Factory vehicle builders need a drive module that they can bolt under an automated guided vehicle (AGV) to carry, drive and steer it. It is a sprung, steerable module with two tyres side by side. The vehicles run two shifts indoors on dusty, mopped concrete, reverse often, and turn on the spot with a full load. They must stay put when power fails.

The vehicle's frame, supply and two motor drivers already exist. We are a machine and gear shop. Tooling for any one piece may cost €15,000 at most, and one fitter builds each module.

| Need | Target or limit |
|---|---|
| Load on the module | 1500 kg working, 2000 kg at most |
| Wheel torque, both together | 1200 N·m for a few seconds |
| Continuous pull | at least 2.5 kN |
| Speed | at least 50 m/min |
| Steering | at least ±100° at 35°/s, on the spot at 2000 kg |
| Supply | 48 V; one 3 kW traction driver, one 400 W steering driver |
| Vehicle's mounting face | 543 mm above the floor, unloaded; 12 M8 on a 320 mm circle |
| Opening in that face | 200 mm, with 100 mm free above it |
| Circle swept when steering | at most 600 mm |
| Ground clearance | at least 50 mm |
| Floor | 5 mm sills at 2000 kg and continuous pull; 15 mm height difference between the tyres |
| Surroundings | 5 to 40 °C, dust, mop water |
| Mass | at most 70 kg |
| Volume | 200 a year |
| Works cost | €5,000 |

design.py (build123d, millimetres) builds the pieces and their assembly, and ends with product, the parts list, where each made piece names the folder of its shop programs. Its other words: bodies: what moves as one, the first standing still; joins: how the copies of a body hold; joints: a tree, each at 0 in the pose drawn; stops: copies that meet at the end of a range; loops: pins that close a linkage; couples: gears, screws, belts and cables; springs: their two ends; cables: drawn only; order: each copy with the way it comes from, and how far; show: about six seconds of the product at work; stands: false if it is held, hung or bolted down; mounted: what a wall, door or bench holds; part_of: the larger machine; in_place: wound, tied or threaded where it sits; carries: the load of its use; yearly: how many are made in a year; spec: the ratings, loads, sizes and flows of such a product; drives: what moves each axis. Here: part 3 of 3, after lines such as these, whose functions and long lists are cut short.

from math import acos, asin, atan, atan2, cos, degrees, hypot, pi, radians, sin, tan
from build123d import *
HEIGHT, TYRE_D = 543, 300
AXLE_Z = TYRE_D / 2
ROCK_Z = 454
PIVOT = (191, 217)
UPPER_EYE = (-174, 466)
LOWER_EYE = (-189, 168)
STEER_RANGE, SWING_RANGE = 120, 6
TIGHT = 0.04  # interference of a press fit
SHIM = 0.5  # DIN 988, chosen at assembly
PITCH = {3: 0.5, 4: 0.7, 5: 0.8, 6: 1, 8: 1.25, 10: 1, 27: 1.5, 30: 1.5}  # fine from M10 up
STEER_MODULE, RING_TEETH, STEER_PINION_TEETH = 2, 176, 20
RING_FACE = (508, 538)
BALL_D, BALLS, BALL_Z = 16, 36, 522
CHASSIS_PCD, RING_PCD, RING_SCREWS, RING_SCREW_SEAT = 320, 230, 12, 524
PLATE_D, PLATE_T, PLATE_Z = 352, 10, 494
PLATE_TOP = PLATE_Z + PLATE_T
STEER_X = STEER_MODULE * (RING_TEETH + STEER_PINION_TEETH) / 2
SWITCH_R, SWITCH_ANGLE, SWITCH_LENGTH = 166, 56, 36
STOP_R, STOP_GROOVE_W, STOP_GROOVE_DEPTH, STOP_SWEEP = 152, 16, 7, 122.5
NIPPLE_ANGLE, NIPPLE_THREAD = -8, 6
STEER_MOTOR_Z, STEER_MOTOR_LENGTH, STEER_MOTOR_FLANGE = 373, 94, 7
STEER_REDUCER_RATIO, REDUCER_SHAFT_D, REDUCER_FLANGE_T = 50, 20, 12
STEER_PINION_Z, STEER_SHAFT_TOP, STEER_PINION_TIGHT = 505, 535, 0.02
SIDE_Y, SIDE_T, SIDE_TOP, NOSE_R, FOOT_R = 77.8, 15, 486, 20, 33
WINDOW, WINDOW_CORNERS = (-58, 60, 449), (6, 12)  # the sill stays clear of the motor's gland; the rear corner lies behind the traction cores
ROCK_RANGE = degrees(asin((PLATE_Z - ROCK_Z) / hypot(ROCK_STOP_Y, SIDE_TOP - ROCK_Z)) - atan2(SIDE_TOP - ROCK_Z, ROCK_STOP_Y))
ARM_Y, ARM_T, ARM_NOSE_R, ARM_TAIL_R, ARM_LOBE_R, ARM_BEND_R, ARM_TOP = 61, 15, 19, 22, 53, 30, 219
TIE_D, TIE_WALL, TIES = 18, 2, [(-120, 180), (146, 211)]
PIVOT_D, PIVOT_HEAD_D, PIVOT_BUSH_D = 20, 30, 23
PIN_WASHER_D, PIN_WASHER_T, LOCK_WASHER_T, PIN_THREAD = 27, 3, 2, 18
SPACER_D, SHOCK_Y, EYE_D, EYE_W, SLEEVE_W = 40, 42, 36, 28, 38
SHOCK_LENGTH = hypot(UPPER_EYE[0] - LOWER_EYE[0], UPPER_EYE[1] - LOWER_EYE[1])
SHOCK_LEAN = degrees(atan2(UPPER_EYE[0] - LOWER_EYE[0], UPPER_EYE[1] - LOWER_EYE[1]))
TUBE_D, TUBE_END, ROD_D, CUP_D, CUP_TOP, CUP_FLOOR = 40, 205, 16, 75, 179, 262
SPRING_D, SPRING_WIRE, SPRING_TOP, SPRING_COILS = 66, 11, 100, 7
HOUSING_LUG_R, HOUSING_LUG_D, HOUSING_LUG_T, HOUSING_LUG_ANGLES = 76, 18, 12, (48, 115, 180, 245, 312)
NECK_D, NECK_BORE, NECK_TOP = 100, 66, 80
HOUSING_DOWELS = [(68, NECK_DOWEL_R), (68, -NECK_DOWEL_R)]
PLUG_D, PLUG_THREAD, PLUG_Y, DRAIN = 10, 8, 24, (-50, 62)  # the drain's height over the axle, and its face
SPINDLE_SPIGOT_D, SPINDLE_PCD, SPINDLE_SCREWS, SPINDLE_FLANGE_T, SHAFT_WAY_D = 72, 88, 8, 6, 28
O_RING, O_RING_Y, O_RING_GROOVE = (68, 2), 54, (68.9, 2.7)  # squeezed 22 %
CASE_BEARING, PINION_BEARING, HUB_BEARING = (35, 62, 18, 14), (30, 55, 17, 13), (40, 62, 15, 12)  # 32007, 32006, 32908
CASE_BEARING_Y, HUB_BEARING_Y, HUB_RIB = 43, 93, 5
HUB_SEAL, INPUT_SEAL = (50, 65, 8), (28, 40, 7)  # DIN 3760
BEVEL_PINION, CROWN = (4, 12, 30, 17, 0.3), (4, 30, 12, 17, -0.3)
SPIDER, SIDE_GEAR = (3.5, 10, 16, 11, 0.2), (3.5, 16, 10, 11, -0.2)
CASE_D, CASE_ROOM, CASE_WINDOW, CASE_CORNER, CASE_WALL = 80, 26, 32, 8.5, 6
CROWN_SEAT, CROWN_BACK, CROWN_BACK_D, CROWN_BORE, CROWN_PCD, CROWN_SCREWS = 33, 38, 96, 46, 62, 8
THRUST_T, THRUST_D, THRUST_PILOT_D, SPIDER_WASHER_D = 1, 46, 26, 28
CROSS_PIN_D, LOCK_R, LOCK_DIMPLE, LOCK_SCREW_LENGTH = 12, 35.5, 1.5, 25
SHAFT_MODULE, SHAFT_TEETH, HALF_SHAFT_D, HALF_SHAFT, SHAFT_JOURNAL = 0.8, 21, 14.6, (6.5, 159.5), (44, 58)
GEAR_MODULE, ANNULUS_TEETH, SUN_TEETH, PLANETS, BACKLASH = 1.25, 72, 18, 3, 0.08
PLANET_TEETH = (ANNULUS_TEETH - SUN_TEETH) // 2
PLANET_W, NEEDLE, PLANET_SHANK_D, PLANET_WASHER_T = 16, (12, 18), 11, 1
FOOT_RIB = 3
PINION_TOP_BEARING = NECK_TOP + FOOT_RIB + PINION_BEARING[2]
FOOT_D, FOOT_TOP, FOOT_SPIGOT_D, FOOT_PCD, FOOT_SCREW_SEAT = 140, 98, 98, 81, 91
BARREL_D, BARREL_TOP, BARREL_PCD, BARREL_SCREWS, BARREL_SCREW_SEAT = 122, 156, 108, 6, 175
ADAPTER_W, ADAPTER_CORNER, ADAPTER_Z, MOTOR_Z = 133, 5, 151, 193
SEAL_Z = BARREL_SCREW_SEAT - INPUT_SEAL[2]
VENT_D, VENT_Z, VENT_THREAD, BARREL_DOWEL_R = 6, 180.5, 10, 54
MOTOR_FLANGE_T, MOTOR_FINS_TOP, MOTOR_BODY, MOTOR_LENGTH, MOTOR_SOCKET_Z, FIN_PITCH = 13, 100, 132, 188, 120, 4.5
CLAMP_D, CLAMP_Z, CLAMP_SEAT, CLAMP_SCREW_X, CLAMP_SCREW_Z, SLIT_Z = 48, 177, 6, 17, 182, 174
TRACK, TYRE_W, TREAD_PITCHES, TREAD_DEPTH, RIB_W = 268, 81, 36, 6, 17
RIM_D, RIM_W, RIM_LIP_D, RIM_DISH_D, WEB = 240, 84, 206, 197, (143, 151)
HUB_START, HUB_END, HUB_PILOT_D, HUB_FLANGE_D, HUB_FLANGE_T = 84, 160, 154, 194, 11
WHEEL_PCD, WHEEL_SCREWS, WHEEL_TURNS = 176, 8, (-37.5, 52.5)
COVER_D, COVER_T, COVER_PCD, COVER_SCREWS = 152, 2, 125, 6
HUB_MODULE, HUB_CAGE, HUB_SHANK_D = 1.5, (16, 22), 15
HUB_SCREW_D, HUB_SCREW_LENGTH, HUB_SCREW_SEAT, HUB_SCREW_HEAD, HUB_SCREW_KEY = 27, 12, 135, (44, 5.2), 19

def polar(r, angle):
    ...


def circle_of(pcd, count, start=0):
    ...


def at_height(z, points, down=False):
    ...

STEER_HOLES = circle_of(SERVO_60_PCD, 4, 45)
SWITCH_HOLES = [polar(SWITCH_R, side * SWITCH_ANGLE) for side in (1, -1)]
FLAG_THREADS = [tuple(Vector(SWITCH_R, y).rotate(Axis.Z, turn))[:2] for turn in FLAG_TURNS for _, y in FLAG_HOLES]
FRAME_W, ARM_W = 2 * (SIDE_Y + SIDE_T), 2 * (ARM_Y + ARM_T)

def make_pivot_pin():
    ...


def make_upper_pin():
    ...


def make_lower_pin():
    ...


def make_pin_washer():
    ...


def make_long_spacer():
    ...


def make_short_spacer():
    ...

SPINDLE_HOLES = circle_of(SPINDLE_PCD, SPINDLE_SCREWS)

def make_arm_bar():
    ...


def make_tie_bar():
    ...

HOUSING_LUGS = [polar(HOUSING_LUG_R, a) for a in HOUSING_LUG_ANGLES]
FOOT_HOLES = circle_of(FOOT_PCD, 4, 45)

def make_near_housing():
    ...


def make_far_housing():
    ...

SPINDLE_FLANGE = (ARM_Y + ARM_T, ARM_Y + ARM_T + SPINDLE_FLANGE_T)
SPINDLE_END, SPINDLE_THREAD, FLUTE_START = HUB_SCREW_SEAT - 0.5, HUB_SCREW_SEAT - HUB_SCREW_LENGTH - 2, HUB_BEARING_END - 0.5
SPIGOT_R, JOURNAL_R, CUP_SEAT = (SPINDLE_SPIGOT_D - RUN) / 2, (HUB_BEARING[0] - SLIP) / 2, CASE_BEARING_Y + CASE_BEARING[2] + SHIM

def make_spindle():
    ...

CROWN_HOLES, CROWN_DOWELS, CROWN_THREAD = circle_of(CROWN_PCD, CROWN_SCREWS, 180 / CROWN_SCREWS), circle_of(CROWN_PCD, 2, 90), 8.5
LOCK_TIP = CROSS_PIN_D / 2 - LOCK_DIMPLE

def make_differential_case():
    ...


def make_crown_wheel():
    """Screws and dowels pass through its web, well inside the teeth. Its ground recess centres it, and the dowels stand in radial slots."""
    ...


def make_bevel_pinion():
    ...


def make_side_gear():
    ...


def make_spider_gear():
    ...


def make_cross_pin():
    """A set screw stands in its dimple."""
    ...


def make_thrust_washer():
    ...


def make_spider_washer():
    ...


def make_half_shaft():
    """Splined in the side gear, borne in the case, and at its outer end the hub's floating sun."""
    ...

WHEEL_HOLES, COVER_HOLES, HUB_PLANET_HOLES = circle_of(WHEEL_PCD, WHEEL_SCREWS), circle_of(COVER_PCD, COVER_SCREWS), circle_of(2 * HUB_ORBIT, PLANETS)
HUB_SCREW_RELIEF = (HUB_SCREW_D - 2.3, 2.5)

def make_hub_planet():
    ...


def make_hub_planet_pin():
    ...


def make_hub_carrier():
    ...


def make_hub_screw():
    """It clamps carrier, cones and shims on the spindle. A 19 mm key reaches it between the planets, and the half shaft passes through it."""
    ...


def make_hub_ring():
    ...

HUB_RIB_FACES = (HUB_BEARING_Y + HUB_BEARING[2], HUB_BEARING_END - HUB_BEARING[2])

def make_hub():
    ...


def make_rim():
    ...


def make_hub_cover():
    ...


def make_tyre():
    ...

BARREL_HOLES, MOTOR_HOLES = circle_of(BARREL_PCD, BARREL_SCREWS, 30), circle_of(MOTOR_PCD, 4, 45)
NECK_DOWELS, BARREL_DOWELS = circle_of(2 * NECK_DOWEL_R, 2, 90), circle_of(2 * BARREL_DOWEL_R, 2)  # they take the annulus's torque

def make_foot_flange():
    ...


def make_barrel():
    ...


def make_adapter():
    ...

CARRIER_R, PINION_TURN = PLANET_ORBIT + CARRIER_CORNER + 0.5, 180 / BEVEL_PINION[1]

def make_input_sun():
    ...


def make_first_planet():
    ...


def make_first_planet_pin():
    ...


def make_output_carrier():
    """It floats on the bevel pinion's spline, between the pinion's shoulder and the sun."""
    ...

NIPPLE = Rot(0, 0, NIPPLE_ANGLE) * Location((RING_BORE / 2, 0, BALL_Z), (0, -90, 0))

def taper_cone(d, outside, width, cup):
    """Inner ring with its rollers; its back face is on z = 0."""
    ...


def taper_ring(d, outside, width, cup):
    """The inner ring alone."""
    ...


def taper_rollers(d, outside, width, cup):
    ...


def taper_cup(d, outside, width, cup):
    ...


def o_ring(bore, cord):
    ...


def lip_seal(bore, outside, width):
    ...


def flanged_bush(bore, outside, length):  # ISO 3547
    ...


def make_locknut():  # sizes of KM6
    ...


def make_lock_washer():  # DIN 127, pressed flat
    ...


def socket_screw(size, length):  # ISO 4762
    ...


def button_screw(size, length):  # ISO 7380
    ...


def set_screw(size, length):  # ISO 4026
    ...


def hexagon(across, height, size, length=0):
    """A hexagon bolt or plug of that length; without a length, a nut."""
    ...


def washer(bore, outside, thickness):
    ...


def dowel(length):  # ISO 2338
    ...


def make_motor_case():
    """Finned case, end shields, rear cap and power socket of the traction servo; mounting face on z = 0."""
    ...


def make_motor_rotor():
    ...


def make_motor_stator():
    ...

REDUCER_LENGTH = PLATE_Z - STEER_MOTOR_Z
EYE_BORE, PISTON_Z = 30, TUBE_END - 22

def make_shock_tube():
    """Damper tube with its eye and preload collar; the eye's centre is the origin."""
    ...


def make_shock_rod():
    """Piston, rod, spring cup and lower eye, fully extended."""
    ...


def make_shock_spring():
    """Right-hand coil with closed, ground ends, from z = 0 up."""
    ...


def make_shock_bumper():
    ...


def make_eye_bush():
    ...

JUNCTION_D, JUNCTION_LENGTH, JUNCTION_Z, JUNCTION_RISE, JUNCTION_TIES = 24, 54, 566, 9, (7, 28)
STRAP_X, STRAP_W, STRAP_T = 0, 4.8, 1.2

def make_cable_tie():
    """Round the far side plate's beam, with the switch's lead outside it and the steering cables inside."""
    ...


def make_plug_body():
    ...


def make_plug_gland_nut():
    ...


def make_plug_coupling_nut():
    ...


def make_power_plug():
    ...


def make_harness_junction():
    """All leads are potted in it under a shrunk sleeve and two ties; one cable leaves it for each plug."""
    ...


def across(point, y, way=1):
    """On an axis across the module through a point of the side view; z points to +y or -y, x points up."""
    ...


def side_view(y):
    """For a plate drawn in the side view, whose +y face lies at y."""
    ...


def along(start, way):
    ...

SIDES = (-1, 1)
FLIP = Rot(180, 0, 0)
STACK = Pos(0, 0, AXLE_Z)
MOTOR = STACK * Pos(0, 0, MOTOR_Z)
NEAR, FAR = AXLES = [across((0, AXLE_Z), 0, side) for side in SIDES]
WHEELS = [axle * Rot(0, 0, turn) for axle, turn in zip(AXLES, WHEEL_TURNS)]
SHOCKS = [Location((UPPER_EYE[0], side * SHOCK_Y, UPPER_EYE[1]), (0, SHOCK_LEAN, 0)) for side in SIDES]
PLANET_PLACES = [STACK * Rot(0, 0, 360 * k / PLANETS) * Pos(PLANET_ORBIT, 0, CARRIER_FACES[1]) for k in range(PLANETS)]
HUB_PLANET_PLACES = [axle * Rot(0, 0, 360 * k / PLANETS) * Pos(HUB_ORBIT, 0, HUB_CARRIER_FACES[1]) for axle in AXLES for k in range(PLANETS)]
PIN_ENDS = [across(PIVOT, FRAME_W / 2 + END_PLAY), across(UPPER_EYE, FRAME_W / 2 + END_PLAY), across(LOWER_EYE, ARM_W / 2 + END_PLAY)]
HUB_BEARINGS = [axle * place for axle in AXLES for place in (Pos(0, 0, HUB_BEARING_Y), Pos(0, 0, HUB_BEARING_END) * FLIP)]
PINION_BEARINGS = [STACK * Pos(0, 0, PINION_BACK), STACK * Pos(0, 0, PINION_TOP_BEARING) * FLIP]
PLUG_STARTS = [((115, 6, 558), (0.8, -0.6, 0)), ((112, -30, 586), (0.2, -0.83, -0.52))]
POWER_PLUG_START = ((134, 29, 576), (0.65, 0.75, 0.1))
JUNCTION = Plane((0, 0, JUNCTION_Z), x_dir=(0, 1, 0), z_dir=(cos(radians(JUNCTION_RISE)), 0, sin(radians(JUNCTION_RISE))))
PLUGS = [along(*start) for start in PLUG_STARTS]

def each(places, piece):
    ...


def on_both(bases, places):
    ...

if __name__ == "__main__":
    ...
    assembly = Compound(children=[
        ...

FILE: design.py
        across(PIVOT, -FRAME_W / 2) * make_pivot_pin(),  # Pivot pin-1
        across(UPPER_EYE, -FRAME_W / 2) * make_upper_pin(),  # Upper pin-1
        across(LOWER_EYE, -ARM_W / 2) * make_lower_pin(),  # Lower pin-1
        *each(PIN_ENDS, make_pin_washer()),  # Pin washer
        *each(on_both(PIN_ENDS, [Pos(0, 0, PIN_WASHER_T)]), make_lock_washer()),  # Lock washer
        *each(on_both(PIN_ENDS, [Pos(0, 0, PIN_WASHER_T + LOCK_WASHER_T)]), button_screw(8, 20)),  # Pin screw
        *each([across(UPPER_EYE, 0), across(LOWER_EYE, 0)], make_long_spacer()),  # Long spacer
        *each([across(UPPER_EYE, side * SIDE_Y, -side) for side in SIDES], make_short_spacer()),  # Short spacer
        *each(SHOCKS, make_shock_tube()),  # Shock tube
        *each(SHOCKS, make_shock_rod()),  # Shock rod
        *each(on_both(SHOCKS, [Pos(0, 0, -CUP_FLOOR) * Rot(0, 0, 90)]), make_shock_spring()),  # Shock spring
        *each(SHOCKS, make_shock_bumper()),  # Shock bumper
        *each([across(eye, side * SHOCK_Y) for side in SIDES for eye in (UPPER_EYE, LOWER_EYE)], make_eye_bush()),  # Eye bush
        *each([side_view(-ARM_Y), side_view(ARM_Y + ARM_T)], make_arm_bar()),  # Arm bar
        *each([across(tie, 0) for tie in TIES], make_tie_bar()),  # Tie bar
        *each([across(PIVOT, side * ARM_W / 2, -side) for side in SIDES], flanged_bush(PIVOT_D, PIVOT_BUSH_D, ARM_T)),  # Pivot bush
        NEAR * make_near_housing(),  # Near housing-1
        FAR * make_far_housing(),  # Far housing-1
        *each(on_both([FAR], at_height(-8, HOUSING_DOWELS)), dowel(16)),  # Housing dowel
        *each(on_both([NEAR], at_height(HOUSING_LUG_T, HOUSING_LUGS)), hexagon(10, 4, 6, 25)),  # Housing bolt
        NEAR * along((DRAIN[0], -DRAIN[1], PLUG_Y), (0, -1, 0)) * hexagon(14, 6, PLUG_D, PLUG_THREAD),  # Drain plug-1
        *each(AXLES, make_spindle()),  # Spindle
        *each(on_both(AXLES, [Pos(0, 0, O_RING_Y)]), o_ring(*O_RING)),  # Spindle O-ring
        *each(on_both(AXLES, [Pos(0, 0, CUP_SEAT - SHIM)]), washer(50, CASE_BEARING[1] - 0.1, SHIM)),  # Case shim
        *each(on_both(AXLES, at_height(SPINDLE_FLANGE[1], SPINDLE_HOLES)), socket_screw(8, 35)),  # Spindle screw
        FAR * make_differential_case(),  # Differential case-1
        FAR * make_crown_wheel(),  # Crown wheel-1
        *each(on_both([FAR], at_height(CROWN_BACK, CROWN_HOLES)), socket_screw(6, 12)),  # Crown screw
        *each(on_both([FAR], at_height(CROWN_BACK - 10, CROWN_DOWELS)), dowel(10)),  # Crown dowel
        STACK * make_cross_pin(),  # Cross pin-1
        FAR * Pos(LOCK_R, 0, -LOCK_TIP - LOCK_SCREW_LENGTH) * FLIP * set_screw(4, LOCK_SCREW_LENGTH),  # Lock screw-1
        *each([STACK, STACK * FLIP], make_spider_gear()),  # Spider gear
        *each(on_both([STACK, STACK * FLIP], [Pos(0, 0, CASE_WINDOW - THRUST_T)]), make_spider_washer()),  # Spider washer
        *each(AXLES, make_side_gear()),  # Side gear
        *each(on_both(AXLES, [Pos(0, 0, CASE_ROOM - THRUST_T)]), make_thrust_washer()),  # Thrust washer
        *each(on_both(AXLES, [Pos(0, 0, CASE_BEARING_Y)]), taper_cone(*CASE_BEARING)),  # Case bearing cone
        *each(on_both(AXLES, [Pos(0, 0, CASE_BEARING_Y)]), taper_cup(*CASE_BEARING)),  # Case bearing cup
        *each(AXLES, make_half_shaft()),  # Half shaft
        *each(HUB_BEARINGS, taper_ring(*HUB_BEARING)),  # Hub bearing cone
        *each(HUB_BEARINGS, taper_rollers(*HUB_BEARING)),  # Hub bearing rollers
        *each(HUB_BEARINGS, taper_cup(*HUB_BEARING)),  # Hub bearing cup
        *each(on_both(AXLES, [Pos(0, 0, HUB_START)]), lip_seal(*HUB_SEAL)),  # Hub seal
        *each(on_both(AXLES, [Pos(0, 0, HUB_RIB_FACES[0])]), washer(HUB_BEARING[0] + 0.1, 50, HUB_RIB)),  # Hub shim
        *each(AXLES, make_hub_carrier()),  # Hub carrier
        *each(on_both(AXLES, [Pos(0, 0, HUB_SCREW_SEAT)]), make_hub_screw()),  # Hub screw
        *each(HUB_PLANET_PLACES, make_hub_planet_pin()),  # Hub planet pin
        *each(HUB_PLANET_PLACES, washer(HUB_CAGE[0] + 0.1, 27, PLANET_WASHER_T)),  # Hub planet washer
        *each(on_both(HUB_PLANET_PLACES, [Pos(0, 0, PLANET_WASHER_T + 0.15)]), washer(HUB_CAGE[0] + 0.04, HUB_CAGE[1] - 0.04, PLANET_W - 0.3)),  # Needle cage
        *each(on_both(HUB_PLANET_PLACES, [Pos(0, 0, PLANET_WASHER_T)]), make_hub_planet()),  # Hub planet
        *each(WHEELS, make_hub()),  # Hub
        *each(WHEELS, make_hub_ring()),  # Hub ring
        *each(on_both(WHEELS, [Pos(0, 0, HUB_END)]), make_hub_cover()),  # Hub cover
        *each(on_both(WHEELS, at_height(HUB_END + COVER_T, COVER_HOLES)), washer(5.3, 10, 1)),  # Cover washer
        *each(on_both(WHEELS, at_height(HUB_END + COVER_T + 1, COVER_HOLES)), button_screw(5, 30)),  # Cover screw
        *each(WHEELS, make_rim()),  # Rim
        *each(on_both(WHEELS, [Pos(0, 0, TRACK / 2)]), make_tyre()),  # Tyre
        *each(on_both(WHEELS, at_height(WEB[1], WHEEL_HOLES)), washer(8.4, 16, 1.6)),  # Wheel washer
        *each(on_both(WHEELS, at_height(WEB[1] + 1.6, WHEEL_HOLES)), socket_screw(8, 22)),  # Wheel screw
        STACK * make_foot_flange(),  # Foot flange-1
        *each(on_both([STACK], at_height(FOOT_SCREW_SEAT, FOOT_HOLES)), socket_screw(8, 25)),  # Foot screw
        *each(on_both([STACK], at_height(NECK_TOP - 8, NECK_DOWELS) + at_height(FOOT_TOP - 8, BARREL_DOWELS)), dowel(16)),  # Foot dowel
        STACK * Rot(0, 0, PINION_TURN) * make_bevel_pinion(),  # Bevel pinion-1
        STACK * Pos(0, 0, NECK_TOP) * washer(45, PINION_BEARING[1] - 0.1, SHIM),  # Mesh shim-1
        STACK * Pos(0, 0, NECK_TOP) * washer(PINION_BEARING[0] + 0.1, 42, FOOT_RIB),  # Preload shim-1
        *each(PINION_BEARINGS, taper_cone(*PINION_BEARING)),  # Pinion bearing cone
        *each(PINION_BEARINGS, taper_cup(*PINION_BEARING)),  # Pinion bearing cup
        STACK * make_output_carrier(),  # Output carrier-1
        STACK * Pos(0, 0, PINION_TOP_BEARING) * make_locknut(),  # Pinion locknut-1
        *each(on_both(PLANET_PLACES, [Pos(0, 0, PLANET_WASHER_T)]), make_first_planet()),  # First planet
        *each(PLANET_PLACES, make_first_planet_pin()),  # First planet pin
        *each(PLANET_PLACES, washer(NEEDLE[0] + 0.1, 24, PLANET_WASHER_T)),  # Planet washer
        *each(on_both(PLANET_PLACES, [Pos(0, 0, PLANET_WASHER_T)]), washer(NEEDLE[0] + 0.04, NEEDLE[1] + TIGHT, PLANET_W)),  # Needle bearing
        STACK * make_barrel(),  # Barrel-1
        STACK * make_adapter(),  # Adapter-1
        STACK * along((ADAPTER_W / 2, 0, VENT_Z), (1, 0, 0)) * hexagon(14, 11, PLUG_D, PLUG_THREAD),  # Breather plug-1
        *each(on_both([STACK], at_height(BARREL_SCREW_SEAT, BARREL_HOLES)), socket_screw(6, 90)),  # Barrel screw
        STACK * Pos(0, 0, SEAL_Z + INPUT_SEAL[2]) * FLIP * lip_seal(*INPUT_SEAL),  # Input seal-1
        STACK * make_input_sun(),  # Input sun-1
        *each([STACK * along((side * CLAMP_SCREW_X, CLAMP_SEAT, CLAMP_SCREW_Z), (0, 1, 0)) for side in SIDES], socket_screw(4, 16)),  # Clamp screw
        MOTOR * make_motor_case(),  # Motor case-1
        MOTOR * make_motor_stator(),  # Motor stator-1
        MOTOR * make_motor_rotor(),  # Motor rotor-1
        MOTOR * washer(25.04, 52, 15),  # Motor front bearing-1
        MOTOR * Pos(0, 0, 118) * washer(17.04, 40, 12),  # Motor rear bearing-1
        MOTOR * Pos(0, 0, 134) * washer(17.2, 88, 26),  # Motor brake-1
        MOTOR * Pos(0, 0, 162) * washer(9.1, 60, 17),  # Motor encoder-1
        *each(on_both([MOTOR], at_height(MOTOR_FLANGE_T, MOTOR_HOLES)), washer(8.4, 16, 1.6)),  # Motor washer

        *each(on_both([MOTOR], at_height(MOTOR_FLANGE_T + 1.6, MOTOR_HOLES)), socket_screw(8, 30)),  # Motor screw
        Pos(STRAP_X, 0, 0) * make_cable_tie(),  # Cable tie-1
        JUNCTION.location * make_harness_junction(),  # Harness junction-1
        along(*POWER_PLUG_START) * make_power_plug(),  # Power plug-1
        *each(PLUGS, make_plug_body()),  # Plug body
        *each(PLUGS, make_plug_gland_nut()),  # Plug gland nut
        *each(PLUGS, make_plug_coupling_nut()),  # Plug coupling nut
    ])


# ================================================================ product
def copies(name, *numbers):
    """One count gives that many copies, a range gives those."""
    return [f"{name}-{k}" for n in numbers for k in (range(1, n + 1) if isinstance(n, int) else n)]


def half(name, count, side):
    """The copies of the near (0) or far (1) wheel."""
    return copies(name, range(side * count + 1, (side + 1) * count + 1))


def made(name, material, finish, **more):
    return {name: {"folder": name.lower().replace(" ", "_"), "material": material, "finish": finish, **more}}


def bought(name, what, finish="steel", **more):
    return {name: {"bought": what, "finish": finish, **more}}


def thread(d, point, start, end, male=False, pitch=None):
    return {"male": male, "d": d, "pitch": pitch or PITCH[d], "from": [*point, start], "to": [*point, end]}


def put(names, way=None, travel=None):
    step = {"put": [names] if isinstance(names, str) else names}
    return {**step, "from": way, "travel": travel} if way else step


def hinge(name, on, moves, at, axis, **more):
    return {"name": name, "type": "hinge", "on": on, "moves": moves, "at": list(at), "axis": list(axis), **more}


def mesh(follows, drive, ratio, follower, driver, **more):
    return {"follows": follows, "drive": drive, "ratio": ratio, "between": [follower, driver], **more}


def spot(place, z=0):
    return list((place * Pos(0, 0, z)).position)


def cable(d, finish, *points):
    return {"d": d, "finish": finish, "through": [[body, list(at), list(way)] for body, at, way in points]}


def three_cores(d, finish, *points):
    """Single cores that lie loose against each other along one line."""
    up, stations = Vector(Z), []
    for body, at, way in points:
        ahead = Vector(way).normalized()
        up = (up - ahead * up.dot(ahead)).normalized()
        stations.append([(body, Vector(at) + up.rotate(Axis((0, 0, 0), ahead), turn) * d / 3 ** 0.5, way) for turn in (90, 210, 330)])
    return [cable(d, finish, *core) for core in zip(*stations)]


def coil(centre, r, tilt, quarters):
    """Spare lead, wound clockwise and inward from the far side."""
    plane = Plane(centre, x_dir=(cos(radians(tilt)), 0, sin(radians(tilt))), z_dir=(-sin(radians(tilt)), 0, cos(radians(tilt))))
    return [("arm", plane.from_local_coords((*polar(r - k, 90 - 90 * k), k / 2)), plane.from_local_coords(polar(1, -90 * k)) - plane.origin) for k in range(quarters + 1)]


def junction(y, z, along_it=0):
    return "chassis", JUNCTION.from_local_coords((y, z, along_it)), JUNCTION.z_dir


STEEL, GEAR_STEEL, SHAFT_STEEL = "structural steel S355", "case-hardening steel 16MnCr5", "alloy steel 42CrMo4"
ALLOY, HARD_ALLOY, CAST_ALLOY, BRONZE = "aluminium 6061-T6", "aluminium 7075-T6", "aluminium A356", "phosphor bronze"
BLACK, BLACKENED, SHOCK_GREY = "#16181a paint", "blackened steel", "#6e706e paint"
SLEWING_RING = "four-point ball slewing ring, sealed, external gear module 2 with 176 teeth"
TRACTION_MOTOR = "servo motor 130 frame, 48 V 2.9 kW 10 N m 2780 rpm, wound for 0.14 N m per A, IP65, with encoder, 24 V brake and short keyed shaft"
STEERING_MOTOR = "servo motor 60 frame, 48 V 400 W 1.27 N m 3000 rpm, with absolute encoder"
STEERING_REDUCER = "heavy-duty planetary reducer 60 frame, two stages, 50:1, 60 N m rated, 100 N m peak, 20 mm shaft on taper rollers for 6 kN"
SHOCK = "coil-over shock absorber, 298 mm between eyes, 40 mm stroke, spring 124 N/mm, 180 mm free"
HUB_BEARING_NAME = "taper roller bearing 32908 40x62x15"
SEALED_PLUG = "sealed cable plug SP21, IP68; 4 poles 30 A for power, 12 poles 5 A for signals"
X, Y, Z, BACK_X, BACK_Y, DOWN = [1, 0, 0], [0, 1, 0], [0, 0, 1], [-1, 0, 0], [0, -1, 0], [0, 0, -1]
OUTWARD, NAMES, AXLE = [BACK_Y, Y], ("near", "far"), (0, 0, AXLE_Z)
BEVEL_RATIO = CROWN[1] / BEVEL_PINION[1]
STEER_RATIO = RING_TEETH / STEER_PINION_TEETH
RING_TO_PLANET, PLANET_TO_SUN = ANNULUS_TEETH / PLANET_TEETH, -PLANET_TEETH / SUN_TEETH
HUB_PLANETS = [(side, k, side * PLANETS + k) for side in (0, 1) for k in range(1, PLANETS + 1)]


def wheel_copies(side):
    counts = {"Hub": 1, "Hub bearing cup": 2, "Hub seal": 1, "Hub ring": 1, "Hub cover": 1, "Cover washer": COVER_SCREWS, "Cover screw": COVER_SCREWS,
              "Rim": 1, "Tyre": 1, "Wheel washer": WHEEL_SCREWS, "Wheel screw": WHEEL_SCREWS}
    return [copy for name, count in counts.items() for copy in half(name, count, side)]


def planet_steps(planet, bearing, thrust_washer, side, way):
    numbers = range(side * PLANETS + 1, (side + 1) * PLANETS + 1)
    return [put(copies(thrust_washer, numbers), way, 10),
            *[step for n in numbers for step in ({"group": f"{planet.lower()} {n}", "steps": [put(f"{planet}-{n}"), put(f"{bearing}-{n}", way, 20)]},
                                                 put(f"@{planet.lower()} {n}", way, 30))],
            put(copies(f"{planet} pin", numbers), way, 35)]


def wheel_steps(side):
    n, out, inward = side + 1, OUTWARD[side], OUTWARD[1 - side]
    inner, outer = [[f"Hub bearing {part}-{k}" for part in ("cone", "rollers", "cup")] for k in (2 * n - 1, 2 * n)]
    return [{"group": f"{NAMES[side]} hub", "steps": [
                put(f"Hub-{n}"), put(inner, inward, 40), put(f"Hub seal-{n}", inward, 20), put(f"Hub shim-{n}", out, 55), put(outer, out, 55)]},
            {"group": f"{NAMES[side]} carrier", "steps": [
                put(f"Hub carrier-{n}"), put(f"Hub screw-{n}", out, 20), *planet_steps("Hub planet", "Needle cage", "Hub planet washer", side, out)]},
            put(f"@{NAMES[side]} hub", out, 70), put(f"@{NAMES[side]} carrier", out, 40), put(f"Hub ring-{n}", out, 25), put(f"Half shaft-{n}", out, 160),
            put(f"Hub cover-{n}", out, 10), put(half("Cover washer", COVER_SCREWS, side), out, 10), put(half("Cover screw", COVER_SCREWS, side), out, 40),
            {"group": f"{NAMES[side]} wheel", "steps": [put(f"Rim-{n}"), {"put": [f"Tyre-{n}"], "in_place": "poured"}]},
            put(f"@{NAMES[side]} wheel", out, 90), put(half("Wheel washer", WHEEL_SCREWS, side), out, 30), put(half("Wheel screw", WHEEL_SCREWS, side), out, 50)]


def shock_copies(side):
    return [f"Shock {part}-{side + 1}" for part in ("tube", "rod", "spring", "bumper")] + half("Eye bush", 2, side)


def plug_copies(n):
    return [f"Plug body-{n}", f"Plug gland nut-{n}", f"Plug coupling nut-{n}"]


SLEWING_COPIES = ["Geared ring-1", "Inner ring-1", "Ball row-1", *copies("Ring seal", 2)]
MOTOR_COPIES = [f"Motor {part}-1" for part in ("case", "stator", "front bearing", "rear bearing", "brake", "encoder")]

product = {
    "name": "Sprung twin-tyre steerable AGV drive module",
    "yearly": 200,
    "part_of": "factory AGV",
    "stands": False,
    "mounted": ["Geared ring-1"],
    "pieces": {
        **made("Top plate", HARD_ALLOY, BLACK), **made("Rocking lug", HARD_ALLOY, BLACK),
        **made("Side plate", STEEL, BLACK), **made("Cross block", STEEL, BLACK), **made("Limit flag", STEEL, "zinc steel"),
        **made("Arm bar", STEEL, BLACK), **made("Tie bar", STEEL, BLACK),
        **made("Thrust washer", BRONZE, "bronze"), **made("Spider washer", BRONZE, "bronze"),
        **made("Rocking pin", SHAFT_STEEL, "zinc steel"), **made("Pivot pin", SHAFT_STEEL, "zinc steel"), **made("Upper pin", SHAFT_STEEL, "zinc steel"),
        **made("Lower pin", SHAFT_STEEL, "zinc steel"), **made("Pin washer", "steel C45", "zinc steel"),
        **made("Long spacer", ALLOY, "aluminium"), **made("Short spacer", ALLOY, "aluminium"),
        **made("Near housing", CAST_ALLOY, BLACK), **made("Far housing", CAST_ALLOY, BLACK),
        **made("Spindle", SHAFT_STEEL, BLACKENED, threads=[thread(HUB_SCREW_D, (0, 0), SPINDLE_END, SPINDLE_THREAD)]),
        **made("Differential case", SHAFT_STEEL, "steel"), **made("Crown wheel", GEAR_STEEL, "steel"),
        **made("Bevel pinion", GEAR_STEEL, "steel"), **made("Side gear", GEAR_STEEL, "steel"), **made("Spider gear", GEAR_STEEL, "steel"),
        **made("Cross pin", GEAR_STEEL, "steel"), **made("Half shaft", GEAR_STEEL, "steel"), **made("Hub planet", GEAR_STEEL, "steel"),
        **made("Hub planet pin", GEAR_STEEL, "steel"), **made("Hub carrier", SHAFT_STEEL, "steel"), **made("Hub ring", SHAFT_STEEL, "steel"),
        **made("Hub screw", SHAFT_STEEL, "steel", threads=[thread(HUB_SCREW_D, (0, 0), -HUB_SCREW_RELIEF[1], -HUB_SCREW_LENGTH, True)]),
        **made("Hub", HARD_ALLOY, "#7d7465 paint"), **made("Rim", ALLOY, "aluminium"), **made("Hub cover", "aluminium 5052-H32", BLACK),
        **made("Foot flange", HARD_ALLOY, "aluminium"), **made("Barrel", SHAFT_STEEL, "steel"), **made("Adapter", ALLOY, "aluminium"),
        **made("Input sun", GEAR_STEEL, "steel"), **made("First planet", GEAR_STEEL, "steel"), **made("First planet pin", GEAR_STEEL, "steel"),
        **made("Output carrier", SHAFT_STEEL, "steel"), **made("Steering pinion", GEAR_STEEL, BLACKENED),
        **bought("Geared ring", SLEWING_RING, BLACKENED, material=SHAFT_STEEL, threads=[
            *[thread(8, p, HEIGHT, HEIGHT - 18) for p in circle_of(CHASSIS_PCD, RING_SCREWS)],
            thread(8, (-STOP_R, 0), RING_FACE[0], RING_FACE[0] + 14), *[thread(3, p, RING_FACE[0], RING_FACE[0] + 14) for p in FLAG_THREADS]]),
        **bought("Inner ring", SLEWING_RING, BLACKENED, material=SHAFT_STEEL,
                 threads=[{"male": False, "d": 6, "pitch": PITCH[6], "from": spot(NIPPLE), "to": spot(NIPPLE, -NIPPLE_THREAD - 2)}]),
        **bought("Ball row", SLEWING_RING, material="bearing steel 100Cr6"),
        **bought("Grease nipple", "grease nipple DIN 71412 M6x1", "brass", grams=3, threads=[thread(6, (0, 0), 0, -NIPPLE_THREAD, True)]),
        **bought("Ring seal", SLEWING_RING, "black rubber", material="rubber NBR"),
        **bought("Motor case", TRACTION_MOTOR, BLACK, grams=2700), **bought("Motor stator", TRACTION_MOTOR, "copper", grams=4100),
        **bought("Motor rotor", TRACTION_MOTOR, grams=2100), **bought("Motor front bearing", TRACTION_MOTOR, grams=130),
        **bought("Motor rear bearing", TRACTION_MOTOR, grams=65), **bought("Motor brake", TRACTION_MOTOR, "zinc steel", grams=850),
        **bought("Motor encoder", TRACTION_MOTOR, "black plastic", grams=80),
        **bought("Steering motor", STEERING_MOTOR, BLACK, grams=950), **bought("Steering rotor", STEERING_MOTOR, grams=300),
        **bought("Steering reducer", STEERING_REDUCER, BLACK, grams=1020, threads=[
            thread(5, p, *ends) for p in STEER_HOLES for ends in ((0, -REDUCER_FLANGE_T), (-REDUCER_LENGTH, 12 - REDUCER_LENGTH))]),
        **bought("Reducer output", STEERING_REDUCER, grams=480, threads=[thread(6, (0, 0), STEER_SHAFT_TOP - PLATE_Z, STEER_SHAFT_TOP - PLATE_Z - 14)]),
        **bought("Reducer input", STEERING_REDUCER, grams=100),
        **bought("Shock tube", SHOCK, SHOCK_GREY, grams=1100), **bought("Shock rod", SHOCK, SHOCK_GREY, grams=620),
        **bought("Shock spring", SHOCK, SHOCK_GREY, material="spring steel", grams=1130), **bought("Shock bumper", SHOCK, "black rubber", material="rubber NR"),
        **bought("Eye bush", SHOCK, "black rubber", grams=55),
        **bought("Tyre", "solid rubber tyre 300 x 81, block tread, vulcanised onto the rim", "#262626 rubber", material="rubber NR"),
        **{name: piece for label, code, cone, cup in (("Case", "32007 35x62x18", 150, 75), ("Pinion", "32006 30x55x17", 115, 55))
           for part, grams in (("cone", cone), ("cup", cup)) for name, piece in bought(f"{label} bearing {part}", f"taper roller bearing {code}", grams=grams).items()},
        **bought("Hub bearing cone", HUB_BEARING_NAME, grams=65), **bought("Hub bearing rollers", HUB_BEARING_NAME, grams=40), **bought("Hub bearing cup", HUB_BEARING_NAME, grams=55),
        **bought("Rocking bush", "PTFE-lined flanged bush ISO 3547 25x28x21.5", grams=22), **bought("Pivot bush", "PTFE-lined flanged bush ISO 3547 20x23x16.5", grams=15),
        **bought("Needle cage", "needle roller and cage assembly K16x22x16", grams=15), **bought("Hub planet washer", "hardened thrust washer 16x27x1", grams=3),
        **bought("Needle bearing", "drawn cup needle bearing HK1216", grams=12), **bought("Planet washer", "hardened thrust washer 12x24x1", grams=3),
        **bought("Hub seal", "shaft seal DIN 3760 50x65x8", "black rubber", material="rubber NBR"),
        **bought("Input seal", "shaft seal DIN 3760 28x40x7", "black rubber", material="rubber NBR"),
        **bought("Pinion locknut", "prevailing-torque bearing nut M30x1.5, 45x7", grams=43, threads=[thread(PINION_BEARING[0], (0, 0), 0, 7)]),
        **bought("Hub shim", "shim pack DIN 988 40x50, 5 mm in all", grams=27), **bought("Lock washer", "spring washer DIN 127 M8", grams=2),
        **bought("Clamp screw", "ISO4762 M4x16", BLACKENED), **bought("Spindle O-ring", "ORING 68x2", "black rubber", material="rubber NBR"),
        **bought("Case shim", "shim DIN 988 50x62x0.5", grams=4), **bought("Mesh shim", "shim DIN 988 45x55x0.5", grams=3),
        **bought("Preload shim", "shim pack DIN 988 30x42, 3 mm in all", grams=16), **bought("Foot dowel", "ISO2338 6x16"),
        **bought("Breather plug", "breather plug M10x1 with check valve and captive seal", "brass", grams=15, threads=[thread(PLUG_D, (0, 0), 0, -PLUG_THREAD, True)]),
        **bought("Drain plug", "hexagon screw plug M10x1 with captive seal", "zinc steel", grams=12, threads=[thread(PLUG_D, (0, 0), 0, -PLUG_THREAD, True)]),
        **bought("Limit switch", "inductive proximity switch M8x1, 24 V NPN NC, flush, 1.5 mm", "chrome", grams=15, threads=[thread(8, (0, 0), 0, 5 - SWITCH_LENGTH, True, 1)]),
        **bought("Switch nut", "ISO4035 M8x1", "chrome"),
        **bought("Cable tie", "cable tie 200 x 4.8", "black plastic", material="PA6", grams=1),
        **bought("Harness junction", "potted harness junction with shrink sleeve and ties", "black rubber", grams=30),
        **bought("Power plug", "circular power plug with potted boot, 3 poles 48 V 200 A, 2 poles 5 A", "aluminium", grams=140),
        **bought("Plug body", SEALED_PLUG, "black plastic", grams=22), **bought("Plug gland nut", SEALED_PLUG, "#2a6fd6 plastic", grams=5),
        **bought("Plug coupling nut", SEALED_PLUG, "#2a6fd6 plastic", grams=6),
        **bought("Ring screw", "ISO4762 M8x30", BLACKENED), **bought("Stop screw", "ISO4762 M8x12", BLACKENED), **bought("Flag screw", "ISO10642 M3x10"),
        **bought("Earth screw", "ISO4762 M6x10", BLACKENED), **bought("Lug screw", "ISO10642 M8x25", BLACKENED), **bought("Lug dowel", "ISO2338 6x16"),
        **bought("Reducer screw", "ISO10642 M5x20", BLACKENED), **bought("Steering motor screw", "ISO4762 M5x16", BLACKENED),
        **bought("Pinion washer", "large washer 6.4x25x1.5", "zinc steel", grams=5), **bought("Pinion screw", "ISO7380 M6x12", BLACKENED),
        **bought("Pin circlip", "circlip DIN 471 25x1.2", BLACKENED, material="spring steel", flexible=True),
        **bought("Pin screw", "ISO7380 M8x20"), **bought("Housing dowel", "ISO2338 6x16"),
        **bought("Housing bolt", "ISO4017 M6x25", BLACKENED), **bought("Spindle screw", "ISO4762 M8x35", BLACKENED), **bought("Crown screw", "ISO4762 M6x12", BLACKENED),
        **bought("Crown dowel", "ISO2338 6x10"), **bought("Lock screw", "ISO4026 M4x25", BLACKENED),
        **bought("Cover washer", "bonded sealing washer M5, 10x1", grams=0.5), **bought("Cover screw", "ISO7380 M5x30", "chrome"),
        **bought("Wheel washer", "ISO7089 M8"), **bought("Wheel screw", "ISO4762 M8x22", BLACKENED), **bought("Foot screw", "ISO4762 M8x25", BLACKENED),
        **bought("Barrel screw", "ISO4762 M6x90", BLACKENED), **bought("Motor washer", "ISO7089 M8"), **bought("Motor screw", "ISO4762 M8x30", BLACKENED),
    },
    "bodies": {
        # Junction and plugs hang on their leads, and the plugs go into the vehicle's sockets; they stand still with it
        "chassis": ["Geared ring-1", "Stop screw-1", *copies("Limit flag", 2), *copies("Flag screw", 4), "Harness junction-1", "Power plug-1", *plug_copies(1), *plug_copies(2)],
        "turret": [*SLEWING_COPIES[1:], "Grease nipple-1", *copies("Ring screw", RING_SCREWS), "Top plate-1", "Limit switch-1", "Switch nut-1", "Earth screw-1", *copies("Rocking lug", 2),
                   *copies("Lug screw", 4), *copies("Lug dowel", 4), *copies("Rocking bush", 2), "Steering reducer-1", *copies("Reducer screw", 4), "Steering motor-1",
                   *copies("Steering motor screw", 4)],
        "steering pinion": ["Steering pinion-1", "Reducer output-1", "Pinion washer-1", "Pinion screw-1"],
        "steering rotor": ["Steering rotor-1", "Reducer input-1"],
        "frame": [*copies("Side plate", 2), *copies("Cross block", 2), *copies("Rocking pin", 2), *copies("Pin circlip", 2), "Pivot pin-1", "Upper pin-1",
                  *copies("Pin washer", 2), *copies("Lock washer", 2), *copies("Pin screw", 2), "Long spacer-1", *copies("Short spacer", 2), "Cable tie-1"],
        "arm": [*copies("Arm bar", 2), *copies("Tie bar", 2), *copies("Pivot bush", 2), "Lower pin-1", "Pin washer-3", "Lock washer-3", "Pin screw-3", "Long spacer-2",
                "Near housing-1", "Far housing-1", *copies("Housing dowel", 2), *copies("Housing bolt", len(HOUSING_LUGS)), "Breather plug-1", "Drain plug-1", *copies("Spindle", 2),
                *copies("Spindle O-ring", 2), *copies("Case shim", 2), "Mesh shim-1", *copies("Foot dowel", 4),
                *copies("Spindle screw", 2 * SPINDLE_SCREWS), *copies("Case bearing cup", 2), *copies("Hub bearing cone", 4), *copies("Hub shim", 2), *copies("Hub carrier", 2),
                *copies("Hub screw", 2), *copies("Hub planet pin", 2 * PLANETS), *copies("Hub planet washer", 2 * PLANETS), "Foot flange-1",
                *copies("Foot screw", 4), *copies("Pinion bearing cup", 2), "Barrel-1", "Adapter-1", *copies("Barrel screw", BARREL_SCREWS), "Input seal-1", *MOTOR_COPIES,
                *copies("Motor washer", 4), *copies("Motor screw", 4)],
        **{f"{NAMES[side]} shock tube": [f"Shock tube-{side + 1}", f"Eye bush-{2 * side + 1}"] for side in (0, 1)},
        **{f"{NAMES[side]} shock rod": [f"Shock rod-{side + 1}", f"Eye bush-{2 * side + 2}", f"Shock bumper-{side + 1}", f"Shock spring-{side + 1}"] for side in (0, 1)},
        "hub rollers": copies("Hub bearing rollers", 4),
        **{f"{NAMES[side]} wheel": wheel_copies(side) for side in (0, 1)},
        **{f"{NAMES[side]} cage {k}": [f"Needle cage-{n}"] for side, k, n in HUB_PLANETS},
        **{f"{NAMES[side]} planet {k}": [f"Hub planet-{n}"] for side, k, n in HUB_PLANETS},
        **{f"{NAMES[side]} half shaft": [f"Half shaft-{side + 1}", f"Side gear-{side + 1}"] for side in (0, 1)},
        "differential case": ["Differential case-1", "Crown wheel-1", *copies("Crown screw", CROWN_SCREWS), *copies("Crown dowel", 2), "Cross pin-1", "Lock screw-1",
                              *copies("Thrust washer", 2), *copies("Spider washer", 2), *copies("Case bearing cone", 2)],
        "upper spider": ["Spider gear-1"], "lower spider": ["Spider gear-2"],
        "bevel pinion": ["Bevel pinion-1", *copies("Pinion bearing cone", 2), "Preload shim-1", "Pinion locknut-1", "Output carrier-1", *copies("First planet pin", PLANETS),
                         *copies("Planet washer", PLANETS)],
        **{f"first planet {k}": [f"First planet-{k}", f"Needle bearing-{k}"] for k in range(1, PLANETS + 1)},
        "traction rotor": ["Motor rotor-1", "Input sun-1", *copies("Clamp screw", 2)],
    },
    # The welds are MAG fillets, made before the paint. The arm's bars are faced on both sides and welded on a dummy axle that sets the gap between them;
    # their seats and the housing's are masked. The frame's jig sets its inside width to 0.1.
    # Socket screws are class 12.9. All screws have threadlocker, which also seals the through holes of the spindle, barrel and cover screws.
    # Liquid sealant closes the faces of housing, foot flange, barrel, adapter and hub covers, and lies under the barrel screws' heads.
    # Between the housing halves it is oil-proof silicone, and fills the far half's groove.
    # Oil is filled cold to the breather's hole, and 0.15 l drained off again: it then stands at the first planets, and reaches the hubs through the spindles.
    # The shims set the bevel mesh and the preloads; the inner ring shifts in its screw holes to set the steering mesh. The hub screws are tightened to 70 N m.
    # The hubs and the steering pinion are warmed for their press fits. The rims go to the tyre moulder, who blasts and primes them and cures the rubber on.
    "joins": [
        *[[f"Cross block-{n}", f"Side plate-{k}", "weld"] for n in (1, 2) for k in (1, 2)],
        *[[f"Tie bar-{n}", f"Arm bar-{k}", "weld"] for n in (1, 2) for k in (1, 2)],
        *[[f"{a}-{n}", f"{b}-{n}", "press"] for n in (1, 2) for a, b in (("Rocking bush", "Rocking lug"), ("Pivot bush", "Arm bar"), ("Hub seal", "Hub"))],
        *[[f"Tyre-{n}", f"Rim-{n}", "glue"] for n in (1, 2)],
        *[[f"Pin circlip-{n}", f"Rocking pin-{n}", "snap"] for n in (1, 2)],
        ["Pivot pin-1", "Side plate-1", "press"], ["Upper pin-1", "Side plate-1", "press"], ["Lower pin-1", "Arm bar-1", "press"],
        ["Input seal-1", "Adapter-1", "press"], ["Steering pinion-1", "Reducer output-1", "press"], ["Input sun-1", "Motor rotor-1", "clamp"], ["Cable tie-1", "Side plate-2", "tie"],
        *[[dowel_, seat, "press"] for name, count, seat in (("Lug", 4, "Top plate-1"), ("Housing", 2, "Far housing-1"), ("Foot", 4, "Foot flange-1"), ("Crown", 2, "Differential case-1"))
          for dowel_ in copies(f"{name} dowel", count)],
        *[[pin, "Output carrier-1", "press"] for pin in copies("First planet pin", PLANETS)],
        *[[f"Hub planet pin-{n}", f"Hub carrier-{side + 1}", "press"] for side, _, n in HUB_PLANETS],
        *[[cup, f"Hub-{side + 1}", "press"] for side in (0, 1) for cup in half("Hub bearing cup", 2, side)],
        *[[f"Needle bearing-{k}", f"First planet-{k}", "press"] for k in range(1, PLANETS + 1)],
    ],
    "joints": [
        hinge("steer", "chassis", "turret", (0, 0, BALL_Z), Z, range=[-STEER_RANGE, STEER_RANGE]),
        hinge("steering pinion", "turret", "steering pinion", (STEER_X, 0, PLATE_Z), Z),
        hinge("steering rotor", "turret", "steering rotor", (STEER_X, 0, STEER_MOTOR_Z), Z),
        hinge("rock", "turret", "frame", (0, 0, ROCK_Z), X, range=[-ROCK_RANGE, ROCK_RANGE], holds_by="load"),
        # Unloaded, as drawn, the shocks are fully out. The springs give from 8.7 to 27.8 kN at the tyres: 2000 kg takes 57 % of the stroke,
        # and 73 % with the rated pull. The bumper is drawn as it is at the end of the stroke, squeezed
        hinge("swing", "frame", "arm", (PIVOT[0], 0, PIVOT[1]), Y, range=[0, SWING_RANGE]),
        *[hinge(f"{name} shock eye", "frame", f"{name} shock tube", spot(shock), Y) for name, shock in zip(NAMES, SHOCKS)],
        *[{"name": f"{name} shock stroke", "type": "slide", "on": f"{name} shock tube", "moves": f"{name} shock rod", "at": spot(shock, -PISTON_Z),
           "axis": [sin(radians(SHOCK_LEAN)), 0, cos(radians(SHOCK_LEAN))]} for name, shock in zip(NAMES, SHOCKS)],
        hinge("travel", "arm", "hub rollers", (0, -HUB_RIB_FACES[0], AXLE_Z), Y),
        hinge("differential", "hub rollers", "near wheel", (0, -HUB_RIB_FACES[0], AXLE_Z), Y, holds_by="load"),
        hinge("far wheel", "hub rollers", "far wheel", (0, HUB_RIB_FACES[0], AXLE_Z), Y),
        *[hinge(f"{NAMES[side]} {part} {k}", on, f"{NAMES[side]} {part} {k}", spot(HUB_PLANET_PLACES[n - 1], PLANET_W / 2), Y)
          for side, k, n in HUB_PLANETS for part, on in (("cage", "arm"), ("planet", f"{NAMES[side]} cage {k}"))],
        hinge("differential case", "arm", "differential case", AXLE, Y),
        *[hinge(f"{name} half shaft", "differential case", f"{name} half shaft", spot(axle, SHAFT_JOURNAL[0]), Y) for name, axle in zip(NAMES, AXLES)],
        *[hinge(f"{name} spider", "differential case", f"{name} spider", (0, 0, AXLE_Z + way * CASE_ROOM), Z) for name, way in (("upper", 1), ("lower", -1))],
        hinge("bevel pinion", "arm", "bevel pinion", spot(STACK, NECK_TOP), Z),
        hinge("traction rotor", "arm", "traction rotor", spot(MOTOR), Z),
        *[hinge(f"first planet {k}", "bevel pinion", f"first planet {k}", spot(place, PLANET_W / 2), Z) for k, place in enumerate(PLANET_PLACES, 1)],
    ],
    "loops": [{"between": [f"{name} shock rod", "arm"], "at": spot(shock, -SHOCK_LENGTH), "axis": Y} for name, shock in zip(NAMES, SHOCKS)],
    "springs": [{"copy": f"Shock spring-{n}", "from": [f"{name} shock rod", spot(shock, -CUP_FLOOR)], "to": [f"{name} shock tube", spot(shock, -SPRING_TOP)]}
                for n, name, shock in zip((1, 2), NAMES, SHOCKS)],
    "stops": [{"joint": "swing", "at": 0, "between": ["Shock rod-1", "Shock tube-1"]}, {"joint": "swing", "at": SWING_RANGE, "between": ["Shock bumper-1", "Shock tube-1"]},
              {"joint": "rock", "at": ROCK_RANGE, "between": ["Side plate-2", "Top plate-1"]}, {"joint": "rock", "at": -ROCK_RANGE, "between": ["Side plate-1", "Top plate-1"]}],
    "couples": [
        mesh("steering pinion", "steer", STEER_RATIO, "Steering pinion-1", "Geared ring-1"),
        mesh("steering rotor", "steering pinion", STEER_REDUCER_RATIO, "Reducer input-1", "Reducer output-1", unit=True),
        *[mesh(f"{NAMES[side]} cage {k}", "travel", RING_TO_PLANET, f"Hub planet-{n}", f"Hub ring-{side + 1}") for side, k, n in HUB_PLANETS],
        mesh("differential case", "near cage 1", PLANET_TO_SUN, "Half shaft-1", "Hub planet-1"),
        mesh("bevel pinion", "differential case", -BEVEL_RATIO, "Bevel pinion-1", "Crown wheel-1"),
        *[mesh(f"first planet {k}", "bevel pinion", -RING_TO_PLANET, f"First planet-{k}", "Barrel-1") for k in range(1, PLANETS + 1)],
        mesh("traction rotor", "first planet 1", PLANET_TO_SUN - 1 / RING_TO_PLANET, "Input sun-1", "First planet-1"),
        *[mesh(f"near planet {k}", "differential", RING_TO_PLANET, f"Hub planet-{k}", "Hub ring-1") for k in range(1, PLANETS + 1)],
        mesh("near half shaft", "near planet 1", PLANET_TO_SUN, "Half shaft-1", "Hub planet-1"),
        mesh("upper spider", "near half shaft", SIDE_GEAR[1] / SPIDER[1], "Spider gear-1", "Side gear-1"),
        mesh("lower spider", "near half shaft", -SIDE_GEAR[1] / SPIDER[1], "Spider gear-2", "Side gear-1"),
        mesh("far half shaft", "upper spider", -SPIDER[1] / SIDE_GEAR[1], "Side gear-2", "Spider gear-1"),
        *[mesh(f"far planet {k}", "far half shaft", 1 / PLANET_TO_SUN, f"Hub planet-{PLANETS + k}", "Half shaft-2") for k in range(1, PLANETS + 1)],
        mesh("far wheel", "far planet 1", 1 / RING_TO_PLANET, "Hub ring-2", f"Hub planet-{PLANETS + 1}"),
    ],
    # Travel: 10 N m x 5 x 2.5 x 4 x 0.9 at 55.6 rpm, 52 m/min. With the last 4:1 in the hubs, crown wheel and differential carry 113 N m, 300 at the peak.
    # Flank pressures, rated and peak: bevel pair 820 and 1340 MPa, differential 950 and 1550, hub suns 1100 and 1800.
    # Steering: 1.27 N m x 50 x 8.8 x 0.9; the reducer gives 60 N m, 90 at the peak. The drivers' current limits set both peaks.
    "drives": [{"joint": "travel", "by": ["Motor case-1", "Motor rotor-1"], "rated": 450, "peak": 1200, "speed": 334, "brake": True},
               {"joint": "steer", "by": ["Steering motor-1", "Steering rotor-1"], "rated": 500, "peak": 750, "speed": 41, "brake": False}],
    "carries": [{"on": ["Tyre-1", "Tyre-2"], "newtons": 19600, "way": Z}],
    # Rails; the drivers, fuse, contactor and two-channel emergency stop are on the vehicle, and the stop cuts both drivers and lets the brake close.
    # Each driver guards its motor against overload. The earth screw takes the vehicle's bonding strap.
    #   48 V, 71 A (191 A for seconds), traction driver: traction motor, by three 10 mm2 silicone cores for 180 C, to the metal plug's 200 A poles.
    #   24 V, 0.8 A, the traction driver's brake output: brake, by a grey lead, to the metal plug's small poles.
    #   48 V, 11 A (16 A peak), steering driver: steering motor, by a black 4 x 1.5 mm2 cable, to the lower blue plug's 30 A poles.
    #   5 V, 0.2 A, steering driver: steering encoder, by a black screened cable, to the upper blue plug.
    #   5 V, 0.2 A, traction driver: traction encoder, by a grey screened lead, to the upper blue plug.
    #   24 V, 0.02 A, the steering driver's limit input: limit switch, by a grey lead, to the upper blue plug.
    "cables": [
        *three_cores(6.5, "black rubber", ("arm", (-4, -83, 463), BACK_Y), ("arm", (17, -124, 453), (1, -0.3, 0.1)), ("arm", (43, -93, 464), (-0.4, 0.9, 0)),
                     ("arm", (18, -68, 485), (-0.5, 0.1, 0.9)), ("turret", (-14, -64, 530), (-1, 0.1, 0.2)), ("turret", (-38, -34, 549), (0.1, 0.6, 0.8)), junction(-4, 1)),
        cable(7, "black rubber", ("turret", (STEER_X, 36, 349), Y), ("turret", (167, 63, 369), (-0.7, 0, 0.7)), ("frame", (94, 71, 416), (-0.7, -0.2, 0.6)),
              ("frame", (STRAP_X, SIDE_Y - 3.5, WINDOW[2] - 4), BACK_X), ("turret", (-37, 70, 484), (-0.3, 0.1, 0.9)), ("arm", (-70, -18, 489), (0.2, -0.9, -0.5)),
              ("arm", (-68, -47, 531), (-0.1, 0.8, 0.6)), junction(4, -6)),
        cable(6, "black rubber", ("turret", (STEER_X, 36, 289), Y), ("turret", (173, 62, 324), (-0.6, 0, 0.8)), ("frame", (102, 70, 393), (-0.9, -0.2, 0.3)),
              ("frame", (STRAP_X, SIDE_Y - 3, WINDOW[2] - 11), BACK_X), ("turret", (-51, 69, 475), (-0.2, 0.1, 1)), ("arm", (-62, 1, 494), (0.1, -0.9, -0.5)),
              ("arm", (-68, -46, 545), (0.1, 0.9, 0.4)), junction(-3, -8.5)),
        cable(4, "grey plastic", ("turret", (*SWITCH_HOLES[0], PLATE_TOP - SWITCH_LENGTH), DOWN), ("turret", (78, 134, 452), (-1, -0.1, 0)), ("turret", (36, 122, 473), (-0.7, -0.7, 0)),
              ("frame", (STRAP_X, SIDE_Y + SIDE_T + 2, WINDOW[2] - 2), BACK_X), ("frame", (-42, 89, 477), (-0.3, -0.8, 0.5)), ("turret", (-47, 52, 516), (0.3, -0.2, 0.9)),
              *coil((-14, -14, 540), 62, 14, 11), ("arm", (-54, 2, 541), (0.7, 0.4, 0.6)), junction(4, 8)),
        cable(5, "grey plastic", ("arm", (-35, -35, 520), (-0.7, -0.7, 0)), ("arm", (-71, -37, 525), (-0.8, 0.5, 0.2)), ("arm", (-78, 6, 543), (0.6, 0.6, 0.5)),
              ("arm", (-42, 18, 553), (0.9, 0, 0.4)), junction(8, 4)),
        cable(5, "grey plastic", ("arm", (-35, -35, 492), (-0.7, -0.7, 0)), ("arm", (-69, -32, 504), (-0.6, 0.8, 0.3)), ("arm", (-59, 10, 527), (0.6, 0, 0.8)), junction(8.5, -1.5)),
        cable(16, "black rubber", junction(4, 0, JUNCTION_LENGTH), ("chassis", *POWER_PLUG_START)),
        cable(7, "black rubber", junction(-6, -6, JUNCTION_LENGTH), ("chassis", (88, 7, 565), (0.8, 0.5, -0.3)), ("chassis", *PLUG_STARTS[0])),
        cable(6, "black rubber", junction(-6, 5, JUNCTION_LENGTH), ("chassis", (90, -5, 590), (0.9, -0.2, 0.3)), ("chassis", *PLUG_STARTS[1])),
    ],
    "order": [
        {"group": "differential gears", "steps": [
            put("Side gear-1"), put("Spider gear-1", Z, 30), put("Spider gear-2", DOWN, 30), put("Side gear-2", Y, 30),
            *[step for n, way in ((1, Z), (2, DOWN)) for step in (put(f"Thrust washer-{n}", OUTWARD[n - 1], 10), put(f"Spider washer-{n}", way, 10))]]},
        {"group": "differential", "steps": [
            put("Differential case-1"), put("@differential gears", X, 80), put("Cross pin-1", Z, 90), put("Lock screw-1", BACK_Y, 40),
            put(copies("Crown dowel", 2), Y, 20), put("Crown wheel-1", Y, 45), put(copies("Crown screw", CROWN_SCREWS), Y, 40),
            *[put([f"Case bearing cone-{n}", f"Case bearing cup-{n}"], OUTWARD[n - 1], 25) for n in (1, 2)]]},
        {"group": "axle", "steps": [
            put("Far housing-1"), put(copies("Housing dowel", 2), BACK_Y, 20), put("@differential", BACK_Y, 70), put("Near housing-1", BACK_Y, 70),
            put(copies("Housing bolt", len(HOUSING_LUGS)), BACK_Y, 40), put("Drain plug-1", X, 20)]},
        {"group": "output carrier", "steps": [put("Output carrier-1"), *planet_steps("First planet", "Needle bearing", "Planet washer", 0, Z)]},
        {"group": "foot", "steps": [put("Foot flange-1"), put(half("Foot dowel", 2, 0), DOWN, 30), put(half("Foot dowel", 2, 1), Z, 20), put("Mesh shim-1", DOWN, 25)]},
        {"group": "pinion", "steps": [put("Bevel pinion-1"), put(["Pinion bearing cone-1", "Pinion bearing cup-1"], Z, 85), put("Preload shim-1", Z, 70), put("@foot", Z, 85),
                                      put(["Pinion bearing cone-2", "Pinion bearing cup-2"], Z, 65), put("Pinion locknut-1", Z, 45)]},
        {"group": "adapter", "steps": [put("Adapter-1"), put("Input seal-1", Z, 35), put("Breather plug-1", X, 20)]},
        *[{"group": f"{NAMES[side]} spindle", "steps": [put(f"Spindle-{side + 1}"), put([f"Spindle O-ring-{side + 1}", f"Case shim-{side + 1}"], OUTWARD[1 - side], 25)]}
          for side in (0, 1)],
        {"group": "arm", "steps": [
            put("Arm bar-1"), put(copies("Tie bar", 2), Y, 20), put("Arm bar-2", Y, 20), *[put(f"Pivot bush-{n}", OUTWARD[n - 1], 25) for n in (1, 2)], put("@axle", Z, 180),
            *[step for side in (0, 1) for step in (put(f"@{NAMES[side]} spindle", OUTWARD[side], 45), put(half("Spindle screw", SPINDLE_SCREWS, side), OUTWARD[side], 45))],
            put("@pinion", Z, 60), put(copies("Foot screw", 4), Z, 75), put("Barrel-1", Z, 45), put("@output carrier", Z, 55), put("@adapter", Z, 20),
            put(copies("Barrel screw", BARREL_SCREWS), Z, 115)]},
        {"group": "frame", "steps": [put("Side plate-1"), put(copies("Cross block", 2), Y, 20), put("Side plate-2", Y, 20)]},
        {"group": "top plate", "steps": [
            put("Top plate-1"), put(copies("Lug dowel", 4), DOWN, 20),
            *[step for n, way in ((1, X), (2, BACK_X))
              for step in ({"group": f"lug {n}", "steps": [put(f"Rocking lug-{n}"), put(f"Rocking bush-{n}", way, 30)]}, put(f"@lug {n}", DOWN, 20))],
            put(copies("Lug screw", 4), Z, 35), put("Limit switch-1", DOWN, 20), put("Switch nut-1", DOWN, 35), put("Earth screw-1", DOWN, 20)]},
        {"group": "steering drive", "steps": [put(["Steering reducer-1", "Reducer output-1", "Reducer input-1"]), put(["Steering motor-1", "Steering rotor-1"], DOWN, 40),
                                              put(copies("Steering motor screw", 4), DOWN, 110), put("Steering pinion-1", Z, 50), put("Pinion washer-1", Z, 20),
                                              put("Pinion screw-1", Z, 30)]},
        {"group": "slewing ring", "steps": [put(SLEWING_COPIES), put(["Stop screw-1", *copies("Limit flag", 2)], DOWN, 20), put(copies("Flag screw", 4), DOWN, 20),
                                            put("Grease nipple-1", [*polar(-1, NIPPLE_ANGLE), 0], 20)]},
        {"group": "top", "steps": [
            put("@frame"), put("@top plate", Z, 80), put("Rocking pin-1", BACK_X, 70), put("Rocking pin-2", X, 100), put("Pin circlip-1", X, 15), put("Pin circlip-2", BACK_X, 15),
            put("@steering drive", DOWN, 150), put(copies("Reducer screw", 4), Z, 45), put("@slewing ring", Z, 40), put(copies("Ring screw", RING_SCREWS), Z, 50)]},
        {"group": "traction motor", "steps": [put([*MOTOR_COPIES, "Motor rotor-1"]), put("Input sun-1", DOWN, 30), put(copies("Clamp screw", 2), Y, 30)]},
        put("@arm"), put("@top", Z, 170), put("Pivot pin-1", BACK_Y, 200), put("Pin washer-1", Y, 10), put("Lock washer-1", Y, 10), put("Pin screw-1", Y, 25),
        put("@traction motor", Z, 270), put(copies("Motor washer", 4), Z, 200), put(copies("Motor screw", 4), Z, 220),
        *[put(shock_copies(side), BACK_X, 80) for side in (0, 1)], put([*copies("Long spacer", 2), *copies("Short spacer", 2)], BACK_X, 60),
        put("Upper pin-1", BACK_Y, 200), put("Lower pin-1", BACK_Y, 170), *[put(copies(name, range(2, 4)), Y, 25) for name in ("Pin washer", "Lock washer", "Pin screw")],
        *wheel_steps(0), *wheel_steps(1),
        put(plug_copies(1), Z, 40), put(plug_copies(2), Z, 40), put(["Harness junction-1", "Power plug-1"], Z, 40), {"put": ["Cable tie-1"], "in_place": "tied"},
    ],
    "show": [{"move": {"travel": -180, "swing": 3}, "seconds": 0.8}, {"move": {"travel": -300, "swing": SWING_RANGE, "rock": 3}, "seconds": 0.5},
             {"move": {"travel": -420, "swing": 3, "rock": 0}, "seconds": 0.5}, {"move": {"steer": 90, "differential": 90 * TRACK / TYRE_D}, "seconds": 2.2},
             {"move": {"travel": -1080, "steer": 0, "differential": 0, "swing": 0}, "seconds": 2.2}],
    "spec": {"grams": 70000, "volts": 48, "watts": 3400, "mates": [["Geared ring-1", f"PCD {CHASSIS_PCD}"]],
             "loads": [{"joint": "travel", "newton_metres": 1200}]},
}
